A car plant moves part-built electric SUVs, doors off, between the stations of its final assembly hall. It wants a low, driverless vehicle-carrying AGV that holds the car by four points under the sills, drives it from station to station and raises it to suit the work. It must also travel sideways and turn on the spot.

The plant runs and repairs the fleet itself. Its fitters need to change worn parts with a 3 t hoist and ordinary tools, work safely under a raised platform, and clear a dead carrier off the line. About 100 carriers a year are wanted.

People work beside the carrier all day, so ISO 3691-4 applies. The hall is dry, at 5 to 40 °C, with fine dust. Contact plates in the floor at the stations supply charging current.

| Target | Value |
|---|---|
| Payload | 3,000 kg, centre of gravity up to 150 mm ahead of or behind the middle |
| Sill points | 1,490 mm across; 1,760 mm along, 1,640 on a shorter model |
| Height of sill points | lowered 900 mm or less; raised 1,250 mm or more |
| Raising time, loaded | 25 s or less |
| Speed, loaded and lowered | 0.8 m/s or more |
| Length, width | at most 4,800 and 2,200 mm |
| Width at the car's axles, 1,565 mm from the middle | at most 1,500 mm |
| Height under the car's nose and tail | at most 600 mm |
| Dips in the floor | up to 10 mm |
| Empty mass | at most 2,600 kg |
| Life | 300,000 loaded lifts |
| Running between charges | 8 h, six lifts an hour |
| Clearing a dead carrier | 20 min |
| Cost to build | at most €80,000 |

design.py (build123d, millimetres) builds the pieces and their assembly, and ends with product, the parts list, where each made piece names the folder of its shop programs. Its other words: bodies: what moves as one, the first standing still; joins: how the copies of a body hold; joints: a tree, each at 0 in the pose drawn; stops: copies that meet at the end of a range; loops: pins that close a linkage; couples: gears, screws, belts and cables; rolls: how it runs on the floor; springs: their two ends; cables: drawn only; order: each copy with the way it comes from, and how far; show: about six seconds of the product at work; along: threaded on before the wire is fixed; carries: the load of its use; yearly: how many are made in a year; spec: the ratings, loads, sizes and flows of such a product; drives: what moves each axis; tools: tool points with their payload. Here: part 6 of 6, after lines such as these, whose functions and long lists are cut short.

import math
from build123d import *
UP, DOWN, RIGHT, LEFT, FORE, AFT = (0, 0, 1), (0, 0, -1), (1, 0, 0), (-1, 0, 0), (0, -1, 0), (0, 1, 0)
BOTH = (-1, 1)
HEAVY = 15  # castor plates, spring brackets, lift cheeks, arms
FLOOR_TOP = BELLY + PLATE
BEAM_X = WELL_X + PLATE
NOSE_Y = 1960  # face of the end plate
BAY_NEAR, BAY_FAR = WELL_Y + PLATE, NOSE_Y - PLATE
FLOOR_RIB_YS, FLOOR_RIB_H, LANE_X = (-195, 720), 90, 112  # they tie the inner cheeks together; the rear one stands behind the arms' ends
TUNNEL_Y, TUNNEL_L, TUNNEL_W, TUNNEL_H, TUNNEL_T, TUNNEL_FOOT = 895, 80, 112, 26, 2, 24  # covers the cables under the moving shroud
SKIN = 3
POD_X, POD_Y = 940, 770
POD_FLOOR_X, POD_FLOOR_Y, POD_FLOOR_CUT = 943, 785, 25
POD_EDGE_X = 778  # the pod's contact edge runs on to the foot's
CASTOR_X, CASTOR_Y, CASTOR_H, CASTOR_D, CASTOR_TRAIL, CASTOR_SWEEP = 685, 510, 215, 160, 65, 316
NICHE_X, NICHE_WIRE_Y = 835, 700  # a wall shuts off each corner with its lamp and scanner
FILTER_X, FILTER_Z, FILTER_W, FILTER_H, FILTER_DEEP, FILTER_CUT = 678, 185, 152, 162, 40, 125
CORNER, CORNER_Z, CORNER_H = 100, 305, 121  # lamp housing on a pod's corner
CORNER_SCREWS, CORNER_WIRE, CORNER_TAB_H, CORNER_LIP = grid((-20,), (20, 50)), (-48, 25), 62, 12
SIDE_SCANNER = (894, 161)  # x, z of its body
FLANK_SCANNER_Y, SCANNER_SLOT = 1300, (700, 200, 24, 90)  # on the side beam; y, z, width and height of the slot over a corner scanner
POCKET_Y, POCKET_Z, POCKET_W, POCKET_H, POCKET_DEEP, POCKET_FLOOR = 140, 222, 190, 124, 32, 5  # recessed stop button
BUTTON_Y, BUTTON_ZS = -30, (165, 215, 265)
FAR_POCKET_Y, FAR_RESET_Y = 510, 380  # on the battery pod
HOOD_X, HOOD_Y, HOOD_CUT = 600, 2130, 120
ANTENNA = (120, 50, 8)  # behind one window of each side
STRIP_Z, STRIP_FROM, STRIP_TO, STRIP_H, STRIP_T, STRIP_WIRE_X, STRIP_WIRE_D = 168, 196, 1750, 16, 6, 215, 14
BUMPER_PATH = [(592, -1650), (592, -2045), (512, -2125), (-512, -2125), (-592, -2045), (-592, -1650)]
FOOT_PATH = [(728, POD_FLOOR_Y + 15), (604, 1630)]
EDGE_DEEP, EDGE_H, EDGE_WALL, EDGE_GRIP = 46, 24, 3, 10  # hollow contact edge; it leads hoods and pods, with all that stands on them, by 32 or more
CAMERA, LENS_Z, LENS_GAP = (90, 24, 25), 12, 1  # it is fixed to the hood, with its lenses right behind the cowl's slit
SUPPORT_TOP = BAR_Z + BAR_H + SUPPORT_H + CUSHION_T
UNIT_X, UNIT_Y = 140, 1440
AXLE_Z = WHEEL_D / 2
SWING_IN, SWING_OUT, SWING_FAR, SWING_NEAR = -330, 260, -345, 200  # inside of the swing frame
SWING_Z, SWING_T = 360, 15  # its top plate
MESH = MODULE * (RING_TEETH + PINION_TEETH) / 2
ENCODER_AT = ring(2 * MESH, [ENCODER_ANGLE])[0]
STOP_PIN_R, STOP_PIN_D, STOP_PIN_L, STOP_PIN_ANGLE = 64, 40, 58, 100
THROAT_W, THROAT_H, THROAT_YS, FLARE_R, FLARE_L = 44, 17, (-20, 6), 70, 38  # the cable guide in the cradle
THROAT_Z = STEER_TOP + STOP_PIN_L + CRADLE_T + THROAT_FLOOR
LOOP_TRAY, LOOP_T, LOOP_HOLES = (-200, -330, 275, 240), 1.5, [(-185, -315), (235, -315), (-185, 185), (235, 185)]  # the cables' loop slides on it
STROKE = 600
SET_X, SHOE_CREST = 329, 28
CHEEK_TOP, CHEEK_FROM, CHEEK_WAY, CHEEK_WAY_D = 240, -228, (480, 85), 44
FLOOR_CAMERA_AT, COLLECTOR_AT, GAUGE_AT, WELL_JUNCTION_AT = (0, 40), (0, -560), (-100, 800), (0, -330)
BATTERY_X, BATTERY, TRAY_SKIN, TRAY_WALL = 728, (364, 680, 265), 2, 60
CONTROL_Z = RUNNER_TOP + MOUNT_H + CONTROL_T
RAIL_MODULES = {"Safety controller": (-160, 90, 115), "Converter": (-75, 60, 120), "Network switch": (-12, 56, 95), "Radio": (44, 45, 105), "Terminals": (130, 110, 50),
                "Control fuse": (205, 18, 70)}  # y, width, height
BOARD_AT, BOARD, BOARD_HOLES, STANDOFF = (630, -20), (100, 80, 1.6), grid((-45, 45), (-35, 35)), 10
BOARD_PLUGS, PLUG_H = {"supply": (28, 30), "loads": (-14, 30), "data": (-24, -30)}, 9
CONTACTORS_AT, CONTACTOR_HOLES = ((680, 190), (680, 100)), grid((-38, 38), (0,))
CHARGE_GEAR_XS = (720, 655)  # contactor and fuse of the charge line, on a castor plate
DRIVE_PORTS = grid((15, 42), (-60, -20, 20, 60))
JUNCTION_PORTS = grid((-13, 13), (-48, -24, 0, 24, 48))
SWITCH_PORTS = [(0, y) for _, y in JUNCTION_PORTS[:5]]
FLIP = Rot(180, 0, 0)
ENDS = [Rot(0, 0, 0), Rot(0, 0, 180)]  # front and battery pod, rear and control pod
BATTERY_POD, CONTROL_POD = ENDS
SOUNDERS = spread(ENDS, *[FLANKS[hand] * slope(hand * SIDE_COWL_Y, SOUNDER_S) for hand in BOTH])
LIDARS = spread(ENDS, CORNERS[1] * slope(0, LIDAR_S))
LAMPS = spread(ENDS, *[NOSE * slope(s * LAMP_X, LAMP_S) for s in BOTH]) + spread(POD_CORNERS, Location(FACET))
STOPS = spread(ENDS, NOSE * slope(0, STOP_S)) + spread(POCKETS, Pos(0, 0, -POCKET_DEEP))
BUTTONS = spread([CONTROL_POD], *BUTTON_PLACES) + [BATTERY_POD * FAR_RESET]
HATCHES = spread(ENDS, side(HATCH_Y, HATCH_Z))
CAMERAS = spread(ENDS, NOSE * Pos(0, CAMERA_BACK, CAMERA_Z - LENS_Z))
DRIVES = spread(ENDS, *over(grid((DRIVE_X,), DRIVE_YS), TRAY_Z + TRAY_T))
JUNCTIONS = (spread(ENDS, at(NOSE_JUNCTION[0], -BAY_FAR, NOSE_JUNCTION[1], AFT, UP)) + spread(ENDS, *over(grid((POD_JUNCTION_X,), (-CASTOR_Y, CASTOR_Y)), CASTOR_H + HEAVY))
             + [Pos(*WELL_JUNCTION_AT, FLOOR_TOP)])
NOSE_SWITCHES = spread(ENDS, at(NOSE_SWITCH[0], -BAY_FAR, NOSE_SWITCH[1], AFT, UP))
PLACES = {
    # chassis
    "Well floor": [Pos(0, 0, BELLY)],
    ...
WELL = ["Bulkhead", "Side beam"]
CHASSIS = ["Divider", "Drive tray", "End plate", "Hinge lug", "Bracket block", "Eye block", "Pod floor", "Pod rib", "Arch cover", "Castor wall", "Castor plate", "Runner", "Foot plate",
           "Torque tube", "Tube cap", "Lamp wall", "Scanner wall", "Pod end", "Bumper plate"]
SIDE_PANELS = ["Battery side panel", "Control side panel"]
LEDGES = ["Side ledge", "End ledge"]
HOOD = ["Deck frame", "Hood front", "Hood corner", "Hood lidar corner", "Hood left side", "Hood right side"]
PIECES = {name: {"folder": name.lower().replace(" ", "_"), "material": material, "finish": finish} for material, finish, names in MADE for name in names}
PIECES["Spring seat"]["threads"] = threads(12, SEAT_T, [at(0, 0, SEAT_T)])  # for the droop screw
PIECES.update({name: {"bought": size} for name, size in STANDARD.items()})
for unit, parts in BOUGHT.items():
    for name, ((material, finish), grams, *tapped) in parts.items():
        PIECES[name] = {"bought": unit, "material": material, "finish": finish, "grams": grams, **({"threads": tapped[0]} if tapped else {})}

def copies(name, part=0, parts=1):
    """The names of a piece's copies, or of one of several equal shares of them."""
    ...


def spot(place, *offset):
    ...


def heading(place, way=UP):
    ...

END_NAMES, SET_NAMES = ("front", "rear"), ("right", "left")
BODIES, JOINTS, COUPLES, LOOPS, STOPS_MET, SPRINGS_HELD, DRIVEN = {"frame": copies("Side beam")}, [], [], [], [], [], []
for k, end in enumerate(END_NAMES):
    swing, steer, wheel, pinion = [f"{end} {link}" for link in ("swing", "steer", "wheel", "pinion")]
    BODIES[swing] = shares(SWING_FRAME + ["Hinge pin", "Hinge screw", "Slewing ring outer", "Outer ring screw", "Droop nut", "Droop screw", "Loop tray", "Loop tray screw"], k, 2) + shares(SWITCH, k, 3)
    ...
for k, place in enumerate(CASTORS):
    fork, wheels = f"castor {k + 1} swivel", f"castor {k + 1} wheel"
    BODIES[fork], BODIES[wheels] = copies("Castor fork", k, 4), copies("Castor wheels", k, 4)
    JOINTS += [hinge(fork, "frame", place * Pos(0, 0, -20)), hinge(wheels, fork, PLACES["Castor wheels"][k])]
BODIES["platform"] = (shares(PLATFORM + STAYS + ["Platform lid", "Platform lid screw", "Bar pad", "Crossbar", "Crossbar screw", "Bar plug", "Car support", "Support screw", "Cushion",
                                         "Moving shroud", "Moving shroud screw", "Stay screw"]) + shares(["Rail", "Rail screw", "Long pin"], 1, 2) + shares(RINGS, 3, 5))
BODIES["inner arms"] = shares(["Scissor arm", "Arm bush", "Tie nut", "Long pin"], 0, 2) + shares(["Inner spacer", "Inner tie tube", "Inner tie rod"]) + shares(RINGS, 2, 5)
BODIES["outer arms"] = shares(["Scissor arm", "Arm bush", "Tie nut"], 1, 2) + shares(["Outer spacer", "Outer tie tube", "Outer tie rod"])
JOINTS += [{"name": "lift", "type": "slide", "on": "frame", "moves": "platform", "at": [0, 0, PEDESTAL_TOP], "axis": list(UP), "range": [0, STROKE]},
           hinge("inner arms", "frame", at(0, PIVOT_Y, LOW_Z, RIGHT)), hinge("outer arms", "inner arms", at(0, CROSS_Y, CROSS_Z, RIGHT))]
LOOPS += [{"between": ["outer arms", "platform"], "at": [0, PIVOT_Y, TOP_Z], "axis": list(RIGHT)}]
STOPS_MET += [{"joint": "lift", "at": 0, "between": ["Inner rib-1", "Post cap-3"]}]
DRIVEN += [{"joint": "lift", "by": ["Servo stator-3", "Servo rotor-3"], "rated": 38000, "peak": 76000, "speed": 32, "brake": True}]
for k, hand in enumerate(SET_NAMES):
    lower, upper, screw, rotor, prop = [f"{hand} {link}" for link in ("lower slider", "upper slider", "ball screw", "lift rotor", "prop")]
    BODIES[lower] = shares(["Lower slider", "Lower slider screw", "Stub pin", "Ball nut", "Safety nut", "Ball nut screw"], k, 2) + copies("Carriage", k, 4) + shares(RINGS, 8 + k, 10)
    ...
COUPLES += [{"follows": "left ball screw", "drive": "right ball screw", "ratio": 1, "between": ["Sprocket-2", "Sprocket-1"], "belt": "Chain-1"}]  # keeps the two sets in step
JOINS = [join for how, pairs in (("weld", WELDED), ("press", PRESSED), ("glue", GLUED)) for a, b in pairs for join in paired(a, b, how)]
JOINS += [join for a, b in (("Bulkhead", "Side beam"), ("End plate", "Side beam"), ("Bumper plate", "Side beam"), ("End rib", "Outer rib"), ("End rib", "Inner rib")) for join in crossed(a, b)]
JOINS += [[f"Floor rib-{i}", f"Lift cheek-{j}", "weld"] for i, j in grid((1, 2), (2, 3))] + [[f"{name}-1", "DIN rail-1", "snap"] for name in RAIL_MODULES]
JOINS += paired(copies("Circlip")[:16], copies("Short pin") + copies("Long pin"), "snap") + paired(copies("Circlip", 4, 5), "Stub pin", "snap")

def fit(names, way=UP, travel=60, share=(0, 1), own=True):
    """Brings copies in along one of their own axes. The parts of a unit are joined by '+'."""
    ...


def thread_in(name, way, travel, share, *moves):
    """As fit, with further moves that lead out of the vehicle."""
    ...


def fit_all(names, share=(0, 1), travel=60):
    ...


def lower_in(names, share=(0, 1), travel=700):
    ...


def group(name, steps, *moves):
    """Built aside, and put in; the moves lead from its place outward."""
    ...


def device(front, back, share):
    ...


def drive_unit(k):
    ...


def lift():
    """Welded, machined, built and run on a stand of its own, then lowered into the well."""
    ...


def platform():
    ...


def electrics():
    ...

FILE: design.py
def covers(k):
    one, end, steps = (k, 2), END_NAMES[k], []
    for i in (2 * k, 2 * k + 1):
        corner = fit_all(["Corner housing", "Corner housing nut"], (i, 4), 10) + fit("Dome lamp", UP, 30, (4 + i, 8)) + thread_in("Lamp nut", UP, 28, (4 + i, 10), (0, 0, 120))
        steps += group(f"corner lamp {i + 1}", corner, (0, 0, 200)) + fit("Corner housing screw", share=(i, 4))
    panel = fit(SIDE_PANELS[k]) + fit_all(["Stop pocket nut", "Stop pocket", "Stop pocket screw", "Vent mat"], one) + device("Stop collar + Stop head", "Stop contacts", (2 + k, 4))
    if ENDS[k] is CONTROL_POD:
        panel += [step for i in range(3) for step in fit("White button", share=(i, 4))] + fit("Red button")
        panel += [step for i in range(4) for step in fit("Button contacts", DOWN, share=(i, 5))] + device("Isolator knob", "Isolator", (0, 1))
    else:
        panel += fit("White button", share=(3, 4)) + fit("Button contacts", DOWN, share=(4, 5))
    steps += group(f"side panel {k + 1}", panel, heading(ENDS[k], (200, 0, 0))) + fit("Side panel screw", share=one)
    steps += group(f"pod lid {k + 1}", fit_all(["Pod lid", "Hatch nut", "Hatch", "Hatch screw", "Pendant socket", "Pendant socket nut"], one), (0, 0, 200)) + fit("Pod lid screw", share=one)
    hood = fit("Deck frame", share=one) + [step for name in HOOD[1:] for step in fit(name, FORE, 100, one)] + fit("Cowl cheek", FORE, 100, one) + fit("Cowl", FORE, 100, one)
    hood += fit_all(["Window nut", "Strip sleeve", "Sounder", "Sounder screw", "Side window", "Side window screw", "Antenna"], one)
    hood += fit("Scanner pane", DOWN, 30, one) + fit_all(["Scanner pane screw", "Scanner pane nut"], one)
    hood += fit("Dome lamp", UP, 30, (k, 4)) + fit("Lamp nut", UP, 20, (k, 5)) + fit("Lidar body + Lidar cap", UP, 30, one) + fit("Lamp nut", UP, 20, (8 + k, 10))
    hood += device("Stop collar + Stop head", "Stop contacts", (k, 4)) + fit("Light strip", FORE, 300, one)
    camera = fit("Camera bracket", share=one) + fit("Camera", FORE, 40, one) + fit("Camera screw", share=one)
    hood += group(f"{end} camera", camera, heading(ENDS[k], (0, 60, 0)), (0, 0, -220)) + fit("Camera bracket screw", UP, 30, one)
    return steps + group(f"{end} hood", hood, (0, 0, 450)) + fit_all(["Deck frame screw", "Hoist ring", "Deck lid", "Deck lid screw"], one)


def crossbar(k):
    steps = fit_all(["Crossbar", "Car support", "Support screw", "Bar plug", "Cushion"], (k, 2), 90)
    return fit("Bar pad", share=(k, 2)) + group(f"crossbar {k + 1}", steps, (0, 0, 200)) + fit("Crossbar screw", UP, 110, (k, 2))


ORDER = lower_in(WELL) + [step for name in LEDGES for step in fit(name, DOWN)] + lower_in(CHASSIS)  # the ledges are welded while both sides of the walls are open
ORDER += fit_all(["Rib sleeve", "Wall sleeve"], travel=25) + lower_in(["Cable seal"]) + fit("Hinge bush", DOWN, 30) + lift() + platform() + fit("Beam plug", travel=25)
ORDER += fit("Castor top + Castor fork + Castor wheels", DOWN, 250) + fit("Castor screw") + electrics() + drive_unit(0) + drive_unit(1)
ORDER += fit("Nose edge", FORE, 500) + fit("Foot edge", RIGHT) + fit("Pod edge", RIGHT, 230) + covers(0) + covers(1)
ORDER += fit_all(["Filter fan + Fan mat", "Exit filter + Exit mat", "Filter screw"], travel=90) + crossbar(0) + crossbar(1)

# Cables are tied every 200 mm and beside each plug; a steering loop has a braided sleeve and is tied only at its two ends. The windows that they pass have edge trim,
# and the pods' covers foam tape. Ties, braid, trim, tape and plugs are not drawn
BAND, WELL_RUN = 992, FLOOR_TOP + 12  # cables cross close to the bulkheads, clear of a drive unit's way out
LOOP_X, LOOP_Y, LOOP_R = 200, -240, 200
LEAD_XS, LEAD_YS, LEAD_STEP = (-17.5, -10, -3, 4, 10.5, 16.5), (10, 2, -6, -6, 2, 10), 8  # the six pairs of leads: where they lie in the guide and where they rise


def cable(d, colour, *way, end=0):
    """A run through these corners, each rounded to 3.3 d or to its fourth number. A name among them is the link that carries the next ones; end 1 turns the run by 180 degrees."""
    body, corners, radii = "frame", [], []
    for item in way:
        if isinstance(item, str):
            body = item if item == "frame" else f"{END_NAMES[end]} {item}"
        else:
            corners.append((body, (ENDS[end] * Pos(*item[:3])).position))
            radii.append(item[3] if len(item) > 3 else 3.3 * d)
    legs = [(b - a).normalized() for (_, a), (_, b) in zip(corners, corners[1:])]
    through = [(*corners[0], legs[0])]
    for (body, corner), radius, before, after in zip(corners[1:], radii[1:], legs, legs[1:]):
        reach = radius * math.tan(math.radians(before.get_angle(after) / 2))
        through += [(body, corner - before * reach, before), (body, corner + after * reach, after)]
    through.append((*corners[-1], legs[-1]))
    return {"d": d, "finish": f"{colour} rubber", "through": [[body, [round(v, 2) for v in p], [round(v, 4) for v in way]] for body, p, way in through]}


def down_to(x, y, z, height):
    """The last two corners of a run that comes down into a socket."""
    return [(x, y, height), (x, y, z)]


def socket(junction, number, reach=32):
    return [spot(JUNCTIONS[junction], *JUNCTION_PORTS[number], 32 + out) for out in (reach, 0)]


def switch_port(end, number, reach=32):
    return [spot(NOSE_SWITCHES[end], *SWITCH_PORTS[number], 32 + out) for out in (reach, 0)]


def drive_port(drive, number, height):
    return down_to(*spot(DRIVES[drive], *DRIVE_PORTS[number], 65), height)


def behind(place, depth, reach=22):
    return [spot(place, 0, 0, -depth - out) for out in (0, reach)]


def turned(corners):
    return [(-x, -y, z) for x, y, z in corners]


def unit(x, y, z):
    return (UNIT_X + x, y - UNIT_Y, z)


def module_top(name, x, y, height):
    centre = PLACES[name][0].position
    return down_to(centre.X + x, centre.Y + y, CONTROL_Z + RAIL_MODULES[name][2], height)


def board_plug(name, height):
    return down_to(*spot(PLACES["Signal board"][0], *BOARD_PLUGS[name], BOARD[2] + PLUG_H), height)


def way_out(x, z, row, s=-1, y=BAND):
    """Out of a pod along the side beam, to the corner where the run turns in front of the bulkhead; s is the end's side."""
    return [(x, s * 640, z), (x, s * 790, z), (x, s * y, row)]


def way_in(x, z, row, s=-1):
    return way_out(x, z, row, s)[::-1]


def into_well(x, row):
    """Down the bulkhead and through the cable tunnel."""
    return [(x, -BAND, row), (x, -BAND, WELL_RUN), (x, TUNNEL_L / 2 - TUNNEL_Y + 20, WELL_RUN)]


def to_nose(x, z, duct, y, height, plug, s=-1):
    """Out of a pod, along the cable duct, and in through the side beam to a socket on the end plate."""
    return [(x, s * 640, z), (x, s * 1010, z), (duct, s * 1080, z), (duct, s * 1700, z), (duct, s * y, height), (plug[0][0], s * y, height), *plug]


def over_plate(x, z, plug):
    """A lead of the hood, through a notch of the end plate."""
    return [(x, -NOSE_Y - 16, z), (x, plug[0][1], z), (plug[0][0], plug[0][1], z), *plug]


def steering_loop(d, colour, rise, pair, layer, port, end):
    """Up beside the tyre, out through the cable guide, and round a free loop of 670 mm on the tray to the swing frame's tie. Twelve leads lie in two layers.
    The loop winds up and unwinds as the wheel steers, so a lead only bends, to 7.5 d or more, is not twisted, and stays clear of eye block and side beam."""
    x, y, out = LEAD_XS[pair], LEAD_YS[pair], STOP_PIN_R + THROAT_YS[1] + FLARE_L
    high, z = [floor + (layer + 0.5) * LEAD_STEP for floor in (THROAT_Z, SWING_Z + SWING_T + LOOP_T)]
    steered = cable(d, colour, "steer", *[unit(*corner) for corner in rise], unit(x, y, high), unit(x, out, high), end=end)
    px, py, pz = spot(DRIVES[port[0]] * Pos(*DRIVE_PORTS[port[1]]), (pair % 2 - layer) * 0.7 * LEAD_STEP, (pair % 2 + layer - 1) * 0.7 * LEAD_STEP, 65)
    fixed = cable(d, colour, "swing", unit(LOOP_X - x, 0, z), (*unit(LOOP_X - x, LOOP_Y + x, z), LOOP_R - x), unit(LOOP_TRAY[0], LOOP_Y + x, z), "frame",
                  unit(SWING_IN - 20, LOOP_Y + x, z), unit(SWING_IN - 80 + x, LOOP_Y + x, z - port[2]), *down_to(px, py, pz, z - port[2]), end=end)
    return {**steered, "through": steered["through"] + fixed["through"]}


def across(y, z, x0, x1):
    return [(x0, y, z), (x1, y, z)]


CONTACTOR_Z, FUSE_Z, BLOCK_Z, COMPUTER_Z = (CONTROL_Z + h for h in (88, 42, 55, 72))
PLUG_BAY_Y = 90 - BATTERY[1] / 2
CHARGE_Y, CHARGE_Z, CHARGE_FUSE_Z = -CASTOR_Y, CASTOR_H + HEAVY + 88, CASTOR_H + HEAVY + 42
CABLES = [  # 48 V
    cable(12, "red", (598, PLUG_BAY_Y, 295), (598, -400, 295), *way_out(547, 296, 318), *way_in(-547, 296, 318), (-600, -400, 295), *down_to(-644, -290, FUSE_Z, 295)),
    cable(12, "black", (570, PLUG_BAY_Y, 295), (570, -400, 295), *way_out(531, 289, 302), *way_in(-531, 289, 302), (-531, -260, 295), *down_to(-564, -176, BLOCK_Z, 295)),
    cable(12, "red", *down_to(-716, -290, FUSE_Z, 272)[::-1], (-716, -400, 272), (-810, -432, 263), (-865, -432, 263)),
    cable(12, "red", (-865, -430, 248), (-780, -430, 248), (-696, -430, 300), *down_to(-696, -190, CONTACTOR_Z, 300)),
    cable(12, "red", *down_to(-664, -190, CONTACTOR_Z, 290)[::-1], *down_to(-696, -100, CONTACTOR_Z, 290)),
    cable(12, "red", *down_to(-664, -100, CONTACTOR_Z, 290)[::-1], *down_to(-596, -176, BLOCK_Z, 290)),
    cable(9, "red", (22, COLLECTOR_AT[1] - 80, 60), (22, -700, 60), *into_well(22, 240)[::-1], *way_in(547, 255, 240), (575, -590, 250), (640, -590, 355),
          *down_to(CHARGE_GEAR_XS[0], CHARGE_Y - 16, CHARGE_Z, 355)),
    cable(9, "red", *down_to(CHARGE_GEAR_XS[0], CHARGE_Y + 16, CHARGE_Z, 352)[::-1], *down_to(CHARGE_GEAR_XS[1], CHARGE_Y + 36, CHARGE_FUSE_Z, 352)),
    cable(9, "red", *down_to(CHARGE_GEAR_XS[1], CHARGE_Y - 36, CHARGE_FUSE_Z, 304)[::-1], (615, -490, 304), (615, -430, 262), (600, -380, 262), (600, PLUG_BAY_Y, 262)),
    cable(9, "black", (36, COLLECTOR_AT[1] - 80, 60), (36, -700, 60), *into_well(36, 226)[::-1], *way_in(531, 250, 226), (565, -400, 262), (565, PLUG_BAY_Y, 262)),
    cable(4, "yellow", (CHARGE_GEAR_XS[0] + 28, CHARGE_Y + 24, 294), *socket(2, 3)),
    cable(14, "orange", *down_to(-564, -140, BLOCK_Z, 322)[::-1], (-564, -300, 322), (-563, -500, 276), *way_out(-563, 276, 276, y=1018), (-385, -1018, 276), *drive_port(0, 3, 276)),
    cable(14, "orange", *down_to(-564, -104, BLOCK_Z, 322)[::-1], (-531, 300, 322), *way_out(-531, 289, 318, 1), (385, BAND, 318), *turned(drive_port(0, 3, 290))),
    cable(5, "red", (-703, -190, CONTACTOR_Z - 5), (-722, -190, CONTACTOR_Z - 5), (-730, -205, 275), *module_top("Control fuse", 15, 0, 275)),
    cable(5, "red", *module_top("Control fuse", -15, 0, 262)[::-1], (-828, -205, 262), (-828, 20, 262), (-828, 40, 310), *module_top("Converter", 15, -15, 310)),
    cable(5, "black", *down_to(-596, -104, BLOCK_Z, 315)[::-1], *module_top("Converter", 15, 5, 315)),
    # 24 V and data in the control pod
    cable(8, "grey", *module_top("Converter", -15, -15, 330)[::-1], *module_top("Terminals", -18, 45, 330)),
    cable(5, "grey", *module_top("Terminals", 0, 45, 305)[::-1], *module_top("Safety controller", 0, -35, 305)),
    cable(5, "grey", *module_top("Terminals", 18, 45, 292)[::-1], *down_to(-660, 140, COMPUTER_Z, 292)),
    cable(4, "grey", *module_top("Terminals", -18, 30, 285)[::-1], *module_top("Radio", -18, -10, 285)),
    cable(4, "grey", *module_top("Terminals", 0, 30, 280)[::-1], *module_top("Network switch", 0, -20, 280)),
    cable(5, "grey", *module_top("Terminals", 18, 30, 240)[::-1], (-715, -40, 240), *board_plug("supply", 240)),
    cable(5, "green", *module_top("Radio", 18, 0, 286)[::-1], *module_top("Network switch", 18, -12, 286)),
    cable(5, "green", *module_top("Network switch", 18, 12, 298)[::-1], *down_to(-660, 180, COMPUTER_Z, 298)),
    cable(5, "green", *module_top("Safety controller", 18, 10, 296)[::-1], *down_to(-660, 220, COMPUTER_Z, 296)),
    cable(5, "violet", *down_to(-660, 260, COMPUTER_Z, 262)[::-1], (-606, 260, 262), *board_plug("data", 262)),
    cable(5, "grey", *board_plug("loads", 222)[::-1], (-720, -36, 222), (-730, -100, 240), *module_top("Terminals", 18, 15, 240)),
    *[cable(4, "yellow", *module_top("Safety controller", 18, -30 + 8 * i, 312 + 6 * i)[::-1], (-722, 60, 312 + 6 * i), *down_to(-680, 18 - y, CONTACTOR_Z - 10, 312 + 6 * i)) for i, (_, y) in enumerate(CONTACTORS_AT)],
    *[cable(4, "grey", *behind(place, SKIN + 46, 30 + 6 * i), (-861 + 6 * i, 70, 300 + 6 * i), *module_top("Safety controller", -18, 6 * i - 30, 300 + 6 * i)) for i, place in enumerate(BUTTONS[:3])],
    cable(4, "yellow", *behind(STOPS[3], POCKET_FLOOR + 46, 14), (-843, -140, 325), (-843, 190, 325), *module_top("Safety controller", -18, 30, 325)),
    cable(3, "black", *module_top("Radio", 10, -14, 392)[::-1], (-580, -300, 385), (-546, -600, 246), (-546, -700, 246), (-546, -740, 244), (-546, -800, 244), (-522, -900, 238), (-522, -1500, 238), (-526, -1560, 340),
          *behind(PLACES["Antenna"][0] * FLIP, ANTENNA[2], 12)[::-1]),
    cable(3, "black", *module_top("Radio", 10, 14, 392)[::-1], (-580, 300, 385), (-546, 600, 246), (-546, 700, 246), (-546, 740, 244), (-546, 800, 244), *across(BAND, 254, -546, 522), (522, 1080, 238), (522, 1500, 238), (526, 1560, 340),
          *behind(PLACES["Antenna"][1] * FLIP, ANTENNA[2], 12)[::-1]),
    # bus and stop channels to the drives
    cable(7, "violet", *module_top("Safety controller", 0, -15, 345)[::-1], (-580, -300, 345), *way_out(-563, 294, 300, y=1018), (-402, -1018, 300), *drive_port(0, 2, 300)),
    cable(7, "violet", *module_top("Safety controller", 0, 5, 345)[::-1], (-560, 300, 345), *way_out(-547, 296, 334, 1), (402, BAND, 334), (402, 1120, 320), *turned(drive_port(0, 2, 320))),
    # 24 V trunks to the junction boxes
    cable(8, "black", *module_top("Terminals", 18, -15, 355)[::-1], (-615, -300, 355), (-615, -470, 330), (-590, -580, 249), *to_nose(-563, 249, -543, 1860, 332, socket(0, 0, 28))),
    cable(8, "black", *module_top("Terminals", 18, 0, 368)[::-1], (-605, 300, 368), *to_nose(-563, 249, -543, 1860, 332, socket(1, 0, 28), 1)),
    cable(8, "black", *module_top("Terminals", 0, -15, 368)[::-1], (-547, -300, 368), (-547, -500, 275), *way_out(-547, 275, 286), *way_in(547, 275, 286)[:2], (547, -620, 275), (807, -620, 294), *socket(2, 0)),
    cable(8, "black", *module_top("Terminals", 0, 0, 380)[::-1], (-585, 300, 375), *way_out(-547, 275, 286, 1), *way_in(547, 275, 286, 1)[:2], (547, 620, 275), (700, 558, 294), *socket(3, 4)),
    cable(8, "black", *module_top("Terminals", -18, 0, 355)[::-1], (-807, 330, 355), (-807, 400, 294), *socket(4, 4)),
    cable(8, "black", *module_top("Terminals", -18, -30, 330)[::-1], (-807, -380, 330), (-807, -420, 305), *socket(5, 0, 43)),
    cable(8, "black", *module_top("Terminals", 0, -40, 340)[::-1], (-628, -300, 340), (-628, -440, 255), *way_out(-547, 255, 262), *into_well(-9, 262), (-13, -700, 126), *socket(6, 1, 52)),
    # safety bus: two lines, from box to box
    cable(6, "yellow", *module_top("Safety controller", 0, 25, 385)[::-1], (-790, -400, 370), *socket(5, 5, 80)),
    cable(6, "yellow", *socket(5, 4, 90)[::-1], (-590, -600, 352), (-590, -600, 266), *way_out(-531, 266, 272), *into_well(1, 272), (1, -700, 142), *socket(6, 2, 68)),
    cable(6, "yellow", *socket(6, 5)[::-1], (12, -700, 106), *into_well(10, 254)[::-1], *way_in(531, 266, 254), (585, -575, 275), (600, -605, 335), (790, -605, 335), *socket(2, 1, 73)),
    cable(6, "yellow", *socket(2, 6, 85)[::-1], (833, -640, 347), (620, -600, 347), (600, -600, 260), *to_nose(563, 260, 543, 1828, 321, socket(0, 3))),
    cable(6, "yellow", *module_top("Safety controller", 0, 38, 395)[::-1], (-808, 330, 372), *socket(4, 8, 100)),
    cable(6, "yellow", *socket(4, 1, 85)[::-1], (-590, 600, 347), (-590, 600, 266), *way_out(-531, 266, 270, 1), *way_in(531, 266, 270, 1)[:2], (531, 600, 266), (600, 486, 310), *socket(3, 1, 48)),
    cable(6, "yellow", *socket(3, 0)[::-1], (620, 462, 294), *to_nose(563, 260, 543, 1828, 321, socket(1, 3), 1)),
    # Ethernet to the two noses and the floor camera
    cable(6, "green", *module_top("Network switch", -10, -2, 410)[::-1], (-640, -280, 405), (-620, -320, 378), (-590, -560, 262), *to_nose(-563, 260, -532, 1842, 345, switch_port(0, 1))),
    cable(6, "green", *module_top("Network switch", -10, 20, 402)[::-1], (-622, 300, 378), *to_nose(-563, 260, -532, 1842, 345, switch_port(1, 1), 1)),
    cable(5, "green", *module_top("Network switch", 8, 4, 320)[::-1], (-620, -240, 310), (-600, -300, 255), *way_out(-531, 250, 252), *into_well(-19, 252), (-92, -730, WELL_RUN), (-92, 0, WELL_RUN),
          (-92, 0, 124), *down_to(*FLOOR_CAMERA_AT, FLOOR_TOP + 60, 124)),
    # in the lift well
    cable(4, "black", (0, COLLECTOR_AT[1] + 80, 70), (0, -440, 70), (-13, -415, 106), *socket(6, 0)),
    cable(4, "black", *down_to(*GAUGE_AT, FLOOR_TOP + 80, 140)[::-1], (-100, 740, 140), (-100, 740, 50), (-100, -245, 50), (-100, -306, 106), *socket(6, 3)),
    *[cable(4, "black", *behind(PLACES["Limit switch"][4 + i], 30), (140, y, 106), *socket(6, 6 + 3 * i)) for i, y in enumerate((-680, -282))],
    cable(4, "yellow", *down_to(872, FAR_POCKET_Y, POCKET_Z + 19, 300)[::-1], *socket(3, 7, 38)),
    cable(4, "grey", *behind(BUTTONS[3], SKIN + 46, 28), (-863, -510, BUTTON_ZS[0]), (-863, -510, 310), *socket(5, 7, 48)),
    cable(4, "grey", *behind(BUTTONS[4], SKIN + 46, 28), (863, 462, BUTTON_ZS[0]), (863, 462, 310), *socket(3, 5, 48)),
]
for k in range(2):  # each end with its lift motor, and the pod that follows it
    runs = []
    for d, colour, port, aside, y in ((16, "orange", 7, 2, 6), (6, "green", 6, 22, -9)):  # lift motor: power and brake, encoder
        way = CHEEK_WAY[0] + (-y if k else y)
        motor = [(-LANE_X - aside, way, WELL_RUN), (-200, way, CHEEK_WAY[1]), (-SET_X - y, way, CHEEK_WAY[1]), (-SET_X - y, way - 40, 223), (-SET_X - y, 248, 223)]
        runs += [(d, colour, *drive_port(0, port, 274 + aside)[::-1], (-358 + aside, -1080, 274 + aside), (-330 + aside, -BAND, 236 - aside), *into_well(-30 - aside, 236 - aside),
                  (-LANE_X - aside, -730, WELL_RUN), *[(x, -y if k else y, z) for x, y, z in motor])]
    ex, ey = ENCODER_AT
    for layer in range(2):
        step = layer * LEAD_STEP
        z, x = 283 + step, 81 + step / 2  # under the steering plate
        for pair in range(3):  # traction motor: three phases and earth, then encoder and brake
            d, colour, port = (7, "orange", 5) if pair < 2 else ((6, "green", 6), (5, "grey", 7))[layer]
            y = LEAD_YS[pair]
            CABLES += [steering_loop(d, colour, [(-193 - step, y, AXLE_Z + 83), (-193 - step, y, z), (-x, y, z)], pair, layer, (1, port, 40), k)]
        for pair in range(3 + layer, 6):  # steering motor: encoder, then three phases and earth
            d, colour, port = (5, "orange", 7) if pair > 3 else (6, "green", 6)
            y, lane = LEAD_YS[pair], (5 - pair) * LEAD_STEP
            rise = [(MESH - 8 + lane, 58, 136 - step), (MESH - 8 + lane, 95 + step, 136 - step), (132 + lane, 75 + step, z), (132 + lane, y, z), (x, y, z)]
            CABLES += [steering_loop(d, colour, rise, pair, layer, (2, port, 0), k)]
    CABLES += [steering_loop(5, "black", [(ex, ey - 42, 270), (ex, ey - 62, 270), (85, ey - 62, 291), (85, -60, 291), (85, -18, 291)], 3, 1, (2, 5, 0), k)]  # angle encoder
    for i in range(2):  # steering limit switches
        start, y = behind(PLACES["Limit switch"][i], 30, 14), -1579 - 8 * i
        runs += [(4, "black", "swing", *start, (start[1][0], y, 397), (UNIT_X + LOOP_TRAY[0], y, 397), "frame", (-330, y, 390), (8 * i - 420, y, 375), (8 * i - 420, -1770, 345), *drive_port(2, 4 * i, 330 + 15 * i))]
    for drive in range(2):  # supply and bus, from drive to drive
        runs += [(14, "orange", *drive_port(drive, 0, 270)[::-1], *drive_port(drive + 1, 3, 270)), (7, "violet", *drive_port(drive, 1, 300)[::-1], *drive_port(drive + 1, 2, 300))]
    nose, inside = -NOSE_Y - 64, 64 - BAY_FAR  # before and behind the end plate
    runs += [(6, "black", (-56, nose, 200), (-159, nose, 200), (-159, inside, 200), *socket(0, 1)),  # scanner: supply and two channels; its data
             (6, "green", (56, nose, 200), (135, nose, 200), (135, inside, 200), *switch_port(0, 2)),
             (3, "black", (-135, -2115, 69), (-135, -NOSE_Y - 4, 69), (-135, -NOSE_Y - 4, 180), (-135, inside, 180), *socket(0, 2)),
             (6, "grey", *socket(0, 4, 24)[::-1], *switch_port(0, 0, 24))]
    runs += [(4, "black", *behind(LAMPS[0], 14, 30), *over_plate(-240, 388, socket(0, 5))), (4, "black", *behind(LAMPS[1], 14, 30), *over_plate(240, 388, socket(0, 9))),  # the hood's seven leads
             (5, "green", *[spot(CAMERAS[0], 38, y, LENS_Z) for y in (0, 30)], (232, nose, 378), *over_plate(232, 380, switch_port(0, 3, 24))),
             (4, "yellow", *behind(STOPS[0], SKIN + 46, 20), (-100, -NOSE_Y - 30, 402), (-270, -NOSE_Y - 45, 402), *over_plate(-270, 402, socket(0, 7, 44))),
             (5, "green", *behind(LIDARS[0], 14, 26), (440, nose, 345), (285, nose, 380), *over_plate(285, 380, switch_port(0, 4, 44))),
             *[(3, "black", (s * STRIP_WIRE_X, -HOOD_Y, STRIP_Z), (s * STRIP_WIRE_X, nose - 40, STRIP_Z), *over_plate(s * 255, 395, socket(0, 7 + s, 38))) for s in BOTH]]
    for s, box in ((-1, 2), (1, 3)):  # the pod's corners
        sounder = behind(SOUNDERS[0 if s < 0 else 3], SKIN + 34, 16)
        runs += [(4, "black", *behind(LAMPS[2 + box], 14, 16), (POD_X + CORNER_WIRE[0], s * 715, CORNER_Z + CORNER_WIRE[1]), (POD_X + CORNER_WIRE[0], s * 620, CORNER_Z + CORNER_WIRE[1]), *socket(box, 7 + 2 * s, 50)),
                 (4, "black", *sounder, (548, s * 1040, 216), (548, s * 950, 216), (548, s * 800, 234), (548, s * 735, 234), (630, s * 725, 236), (630, s * 700, 377), (630, s * 560, 377), *socket(box, 2, 115)),
                 (3, "black", (POD_EDGE_X, s * (POD_FLOOR_Y - 5), 69), (FOOT_PATH[0][0] - 2, s * (POD_FLOOR_Y - 5), 69), (FOOT_PATH[0][0] - 2, s * FOOT_PATH[0][1], 69))]
    runs += [(6, "black", (SIDE_SCANNER[0] - 40, NICHE_WIRE_Y, SIDE_SCANNER[1]), (812, NICHE_WIRE_Y, SIDE_SCANNER[1]), (812, NICHE_WIRE_Y, 310), (812, 600, 310), *socket(3, 8, 48)),
             (4, "black", (FILTER_X, POD_Y - 38, FILTER_Z + 59), (FILTER_X, 700, FILTER_Z + 59), (720, 700, 325), (720, 600, 325), *socket(3, 3, 63)),
             (3, "black", (POD_FLOOR_X - EDGE_GRIP, 755, 69), (849, 755, 69), *across(NICHE_WIRE_Y + 6, SIDE_SCANNER[1], 849, 800), (800, 720, 300), (800, 600, 300), *socket(3, 6, 38)),
             (6, "black", (BEAM_X + 56, 40 - FLANK_SCANNER_Y, SIDE_SCANNER[1]), (BEAM_X + 56, -1060, SIDE_SCANNER[1]), (BEAM_X + 56, -960, 234), (BEAM_X + 56, -755, 234), (610, -720, 262), (610, -630, 262),
              (680, -630, 362), (833, -570, 362), *socket(2, 7, 100)),
             (4, "black", *behind(HATCHES[0], 10, 15), (915, -150, 414), (655, -310, 416), (655, -395, 416), (860, -420, 294), *socket(2, 9))]
    CABLES += [cable(*run, end=k) for run in runs]
CABLES += [cable(5, "violet", (584, PLUG_BAY_Y, 330), (584, -400, 330), (770, -462, 330), *socket(2, 4, 68))]  # battery management

# Supply rails
#   48 V, 35 mm2: LiFePO4 battery with its own fuse - main fuse 160 A - isolator - two contactors in series - distribution block with a fuse of 63 A for each end.
#   Charging, 60 A, 16 mm2: collector - charge contactor - charge fuse 80 A - battery. The contactor closes only on the charger; a stop or the isolator drops it, so the shoes are dead.
#   24 V, 20 A: isolator - control fuse - DC converter - fused terminals - controllers, switch, radio, signal board, and by the black trunks the seven junction boxes.
#   The converter is fed before the contactors, so the controls stay alive after a stop and can close them again.
# Loads
#   Each motor has a servo drive (40 A, 100 A peak) whose I2t limit is set to the motor's rated current, orange power leads, and a green cable for its encoder.
#   Lift, 36 A, 76 A peak: one fixed screened cable of 4 x 6 mm2 with the brake's pair, 16 across, good for 44 A.
#   Traction, 36 A, 76 A peak: four drag-chain single cores of 6 mm2, 7 across, good for 44 A in the bundle, and a grey lead for the brake.
#   Steering, 18 A, 36 A peak: four drag-chain single cores of 2.5 mm2, 5 across, good for 25 A in the bundle.
#   The drives take 48 V (orange, 2 x 10 mm2) and 24 V with the bus and two stop channels (violet) one from the other.
#   Angle encoder and limit switches: the steering drive. The radio has two antennas, on coaxial leads.
#   Nose boxes: scanner, nose switch, lamps, light strips, stop button, contact edge. Well box: height sensor, the lift's limit switches, the collector's actuator.
#   Pod boxes: lamp, sounder, scanner, fan, edges, pendant socket, stop and reset buttons, the charge contactor's coil.
#   The battery's management (violet) reports charge and alarms through its pod's box; an alarm drops the charge contactor and ramps the drives down.
#   Lamps, strips, sounders and fans are switched by the signal board, on four cores of the trunks.
# Data (green): lidar, depth camera and nose scanner - nose switch - network switch; floor camera, radio and vehicle controller - network switch. Lidars and cameras are fed over it.
# Safety (yellow): each junction box is a safe I/O node that reads its stop button, edges and scanner on two channels. Two bus lines link all seven to the safety controller,
#   which ramps the drives down, takes their torque, drops the brakes and opens the contactors.
#   Lift and wheels move only while the six scanners see nobody. Their fields close all round the carrier; the one nook that they miss, between each filter fan and its pod's corner,
#   is reached only through a field, and after that the carrier waits for both reset buttons, one on each pod. With the lift raised it creeps at 0.15 m/s, the speed that the contact edges can stop:
#   4 mm to switch, 15 mm in the 0.1 s until the brakes act and 11 mm of braking with the car make 30 mm, and the edges lead the hard parts of hoods and pods by 32 mm or more.
#   The crossbars' ends and the car overhang the edges; while the lift moves, the scanners' fields reach 1.7 m beyond carrier and car.
product = {
    "name": "Low car-carrying AGV",
    "yearly": 100,
    "pieces": PIECES,
    "bodies": BODIES,
    "joins": JOINS,
    "joints": JOINTS,
    "loops": LOOPS,
    "couples": COUPLES,
    "stops": STOPS_MET,
    "springs": SPRINGS_HELD,
    "drives": DRIVEN,
    "rolls": {"along": list(FORE), "wheels": [[f"{end} wheel", f"Tyre-{k + 1}"] for k, end in enumerate(END_NAMES)] + [[f"castor {n} wheel", f"Castor wheels-{n}"] for n in range(1, 5)]},
    "tools": [{"on": "Platform plate-1", "at": [0, 0, SUPPORT_TOP], "payload_kg": 3000}],
    "carries": [{"on": copies("Cushion"), "newtons": 29430}],
    "cables": CABLES,
    "order": ORDER,
    "show": [{"move": {"roll": 900}, "seconds": 1.5}, {"move": {"lift": STROKE}, "seconds": 2}, {"move": {"front steer": 90, "rear steer": 90}, "seconds": 1},
             {"move": {"lift": 0, "front steer": 0, "rear steer": 0}, "seconds": 1.5}],
    "spec": {"size": [2 * (POD_FLOOR_X + EDGE_DEEP), 2 * (EDGE_DEEP - BUMPER_PATH[2][1]), SUPPORT_TOP], "grams": 2000000, "volts": 48},
}
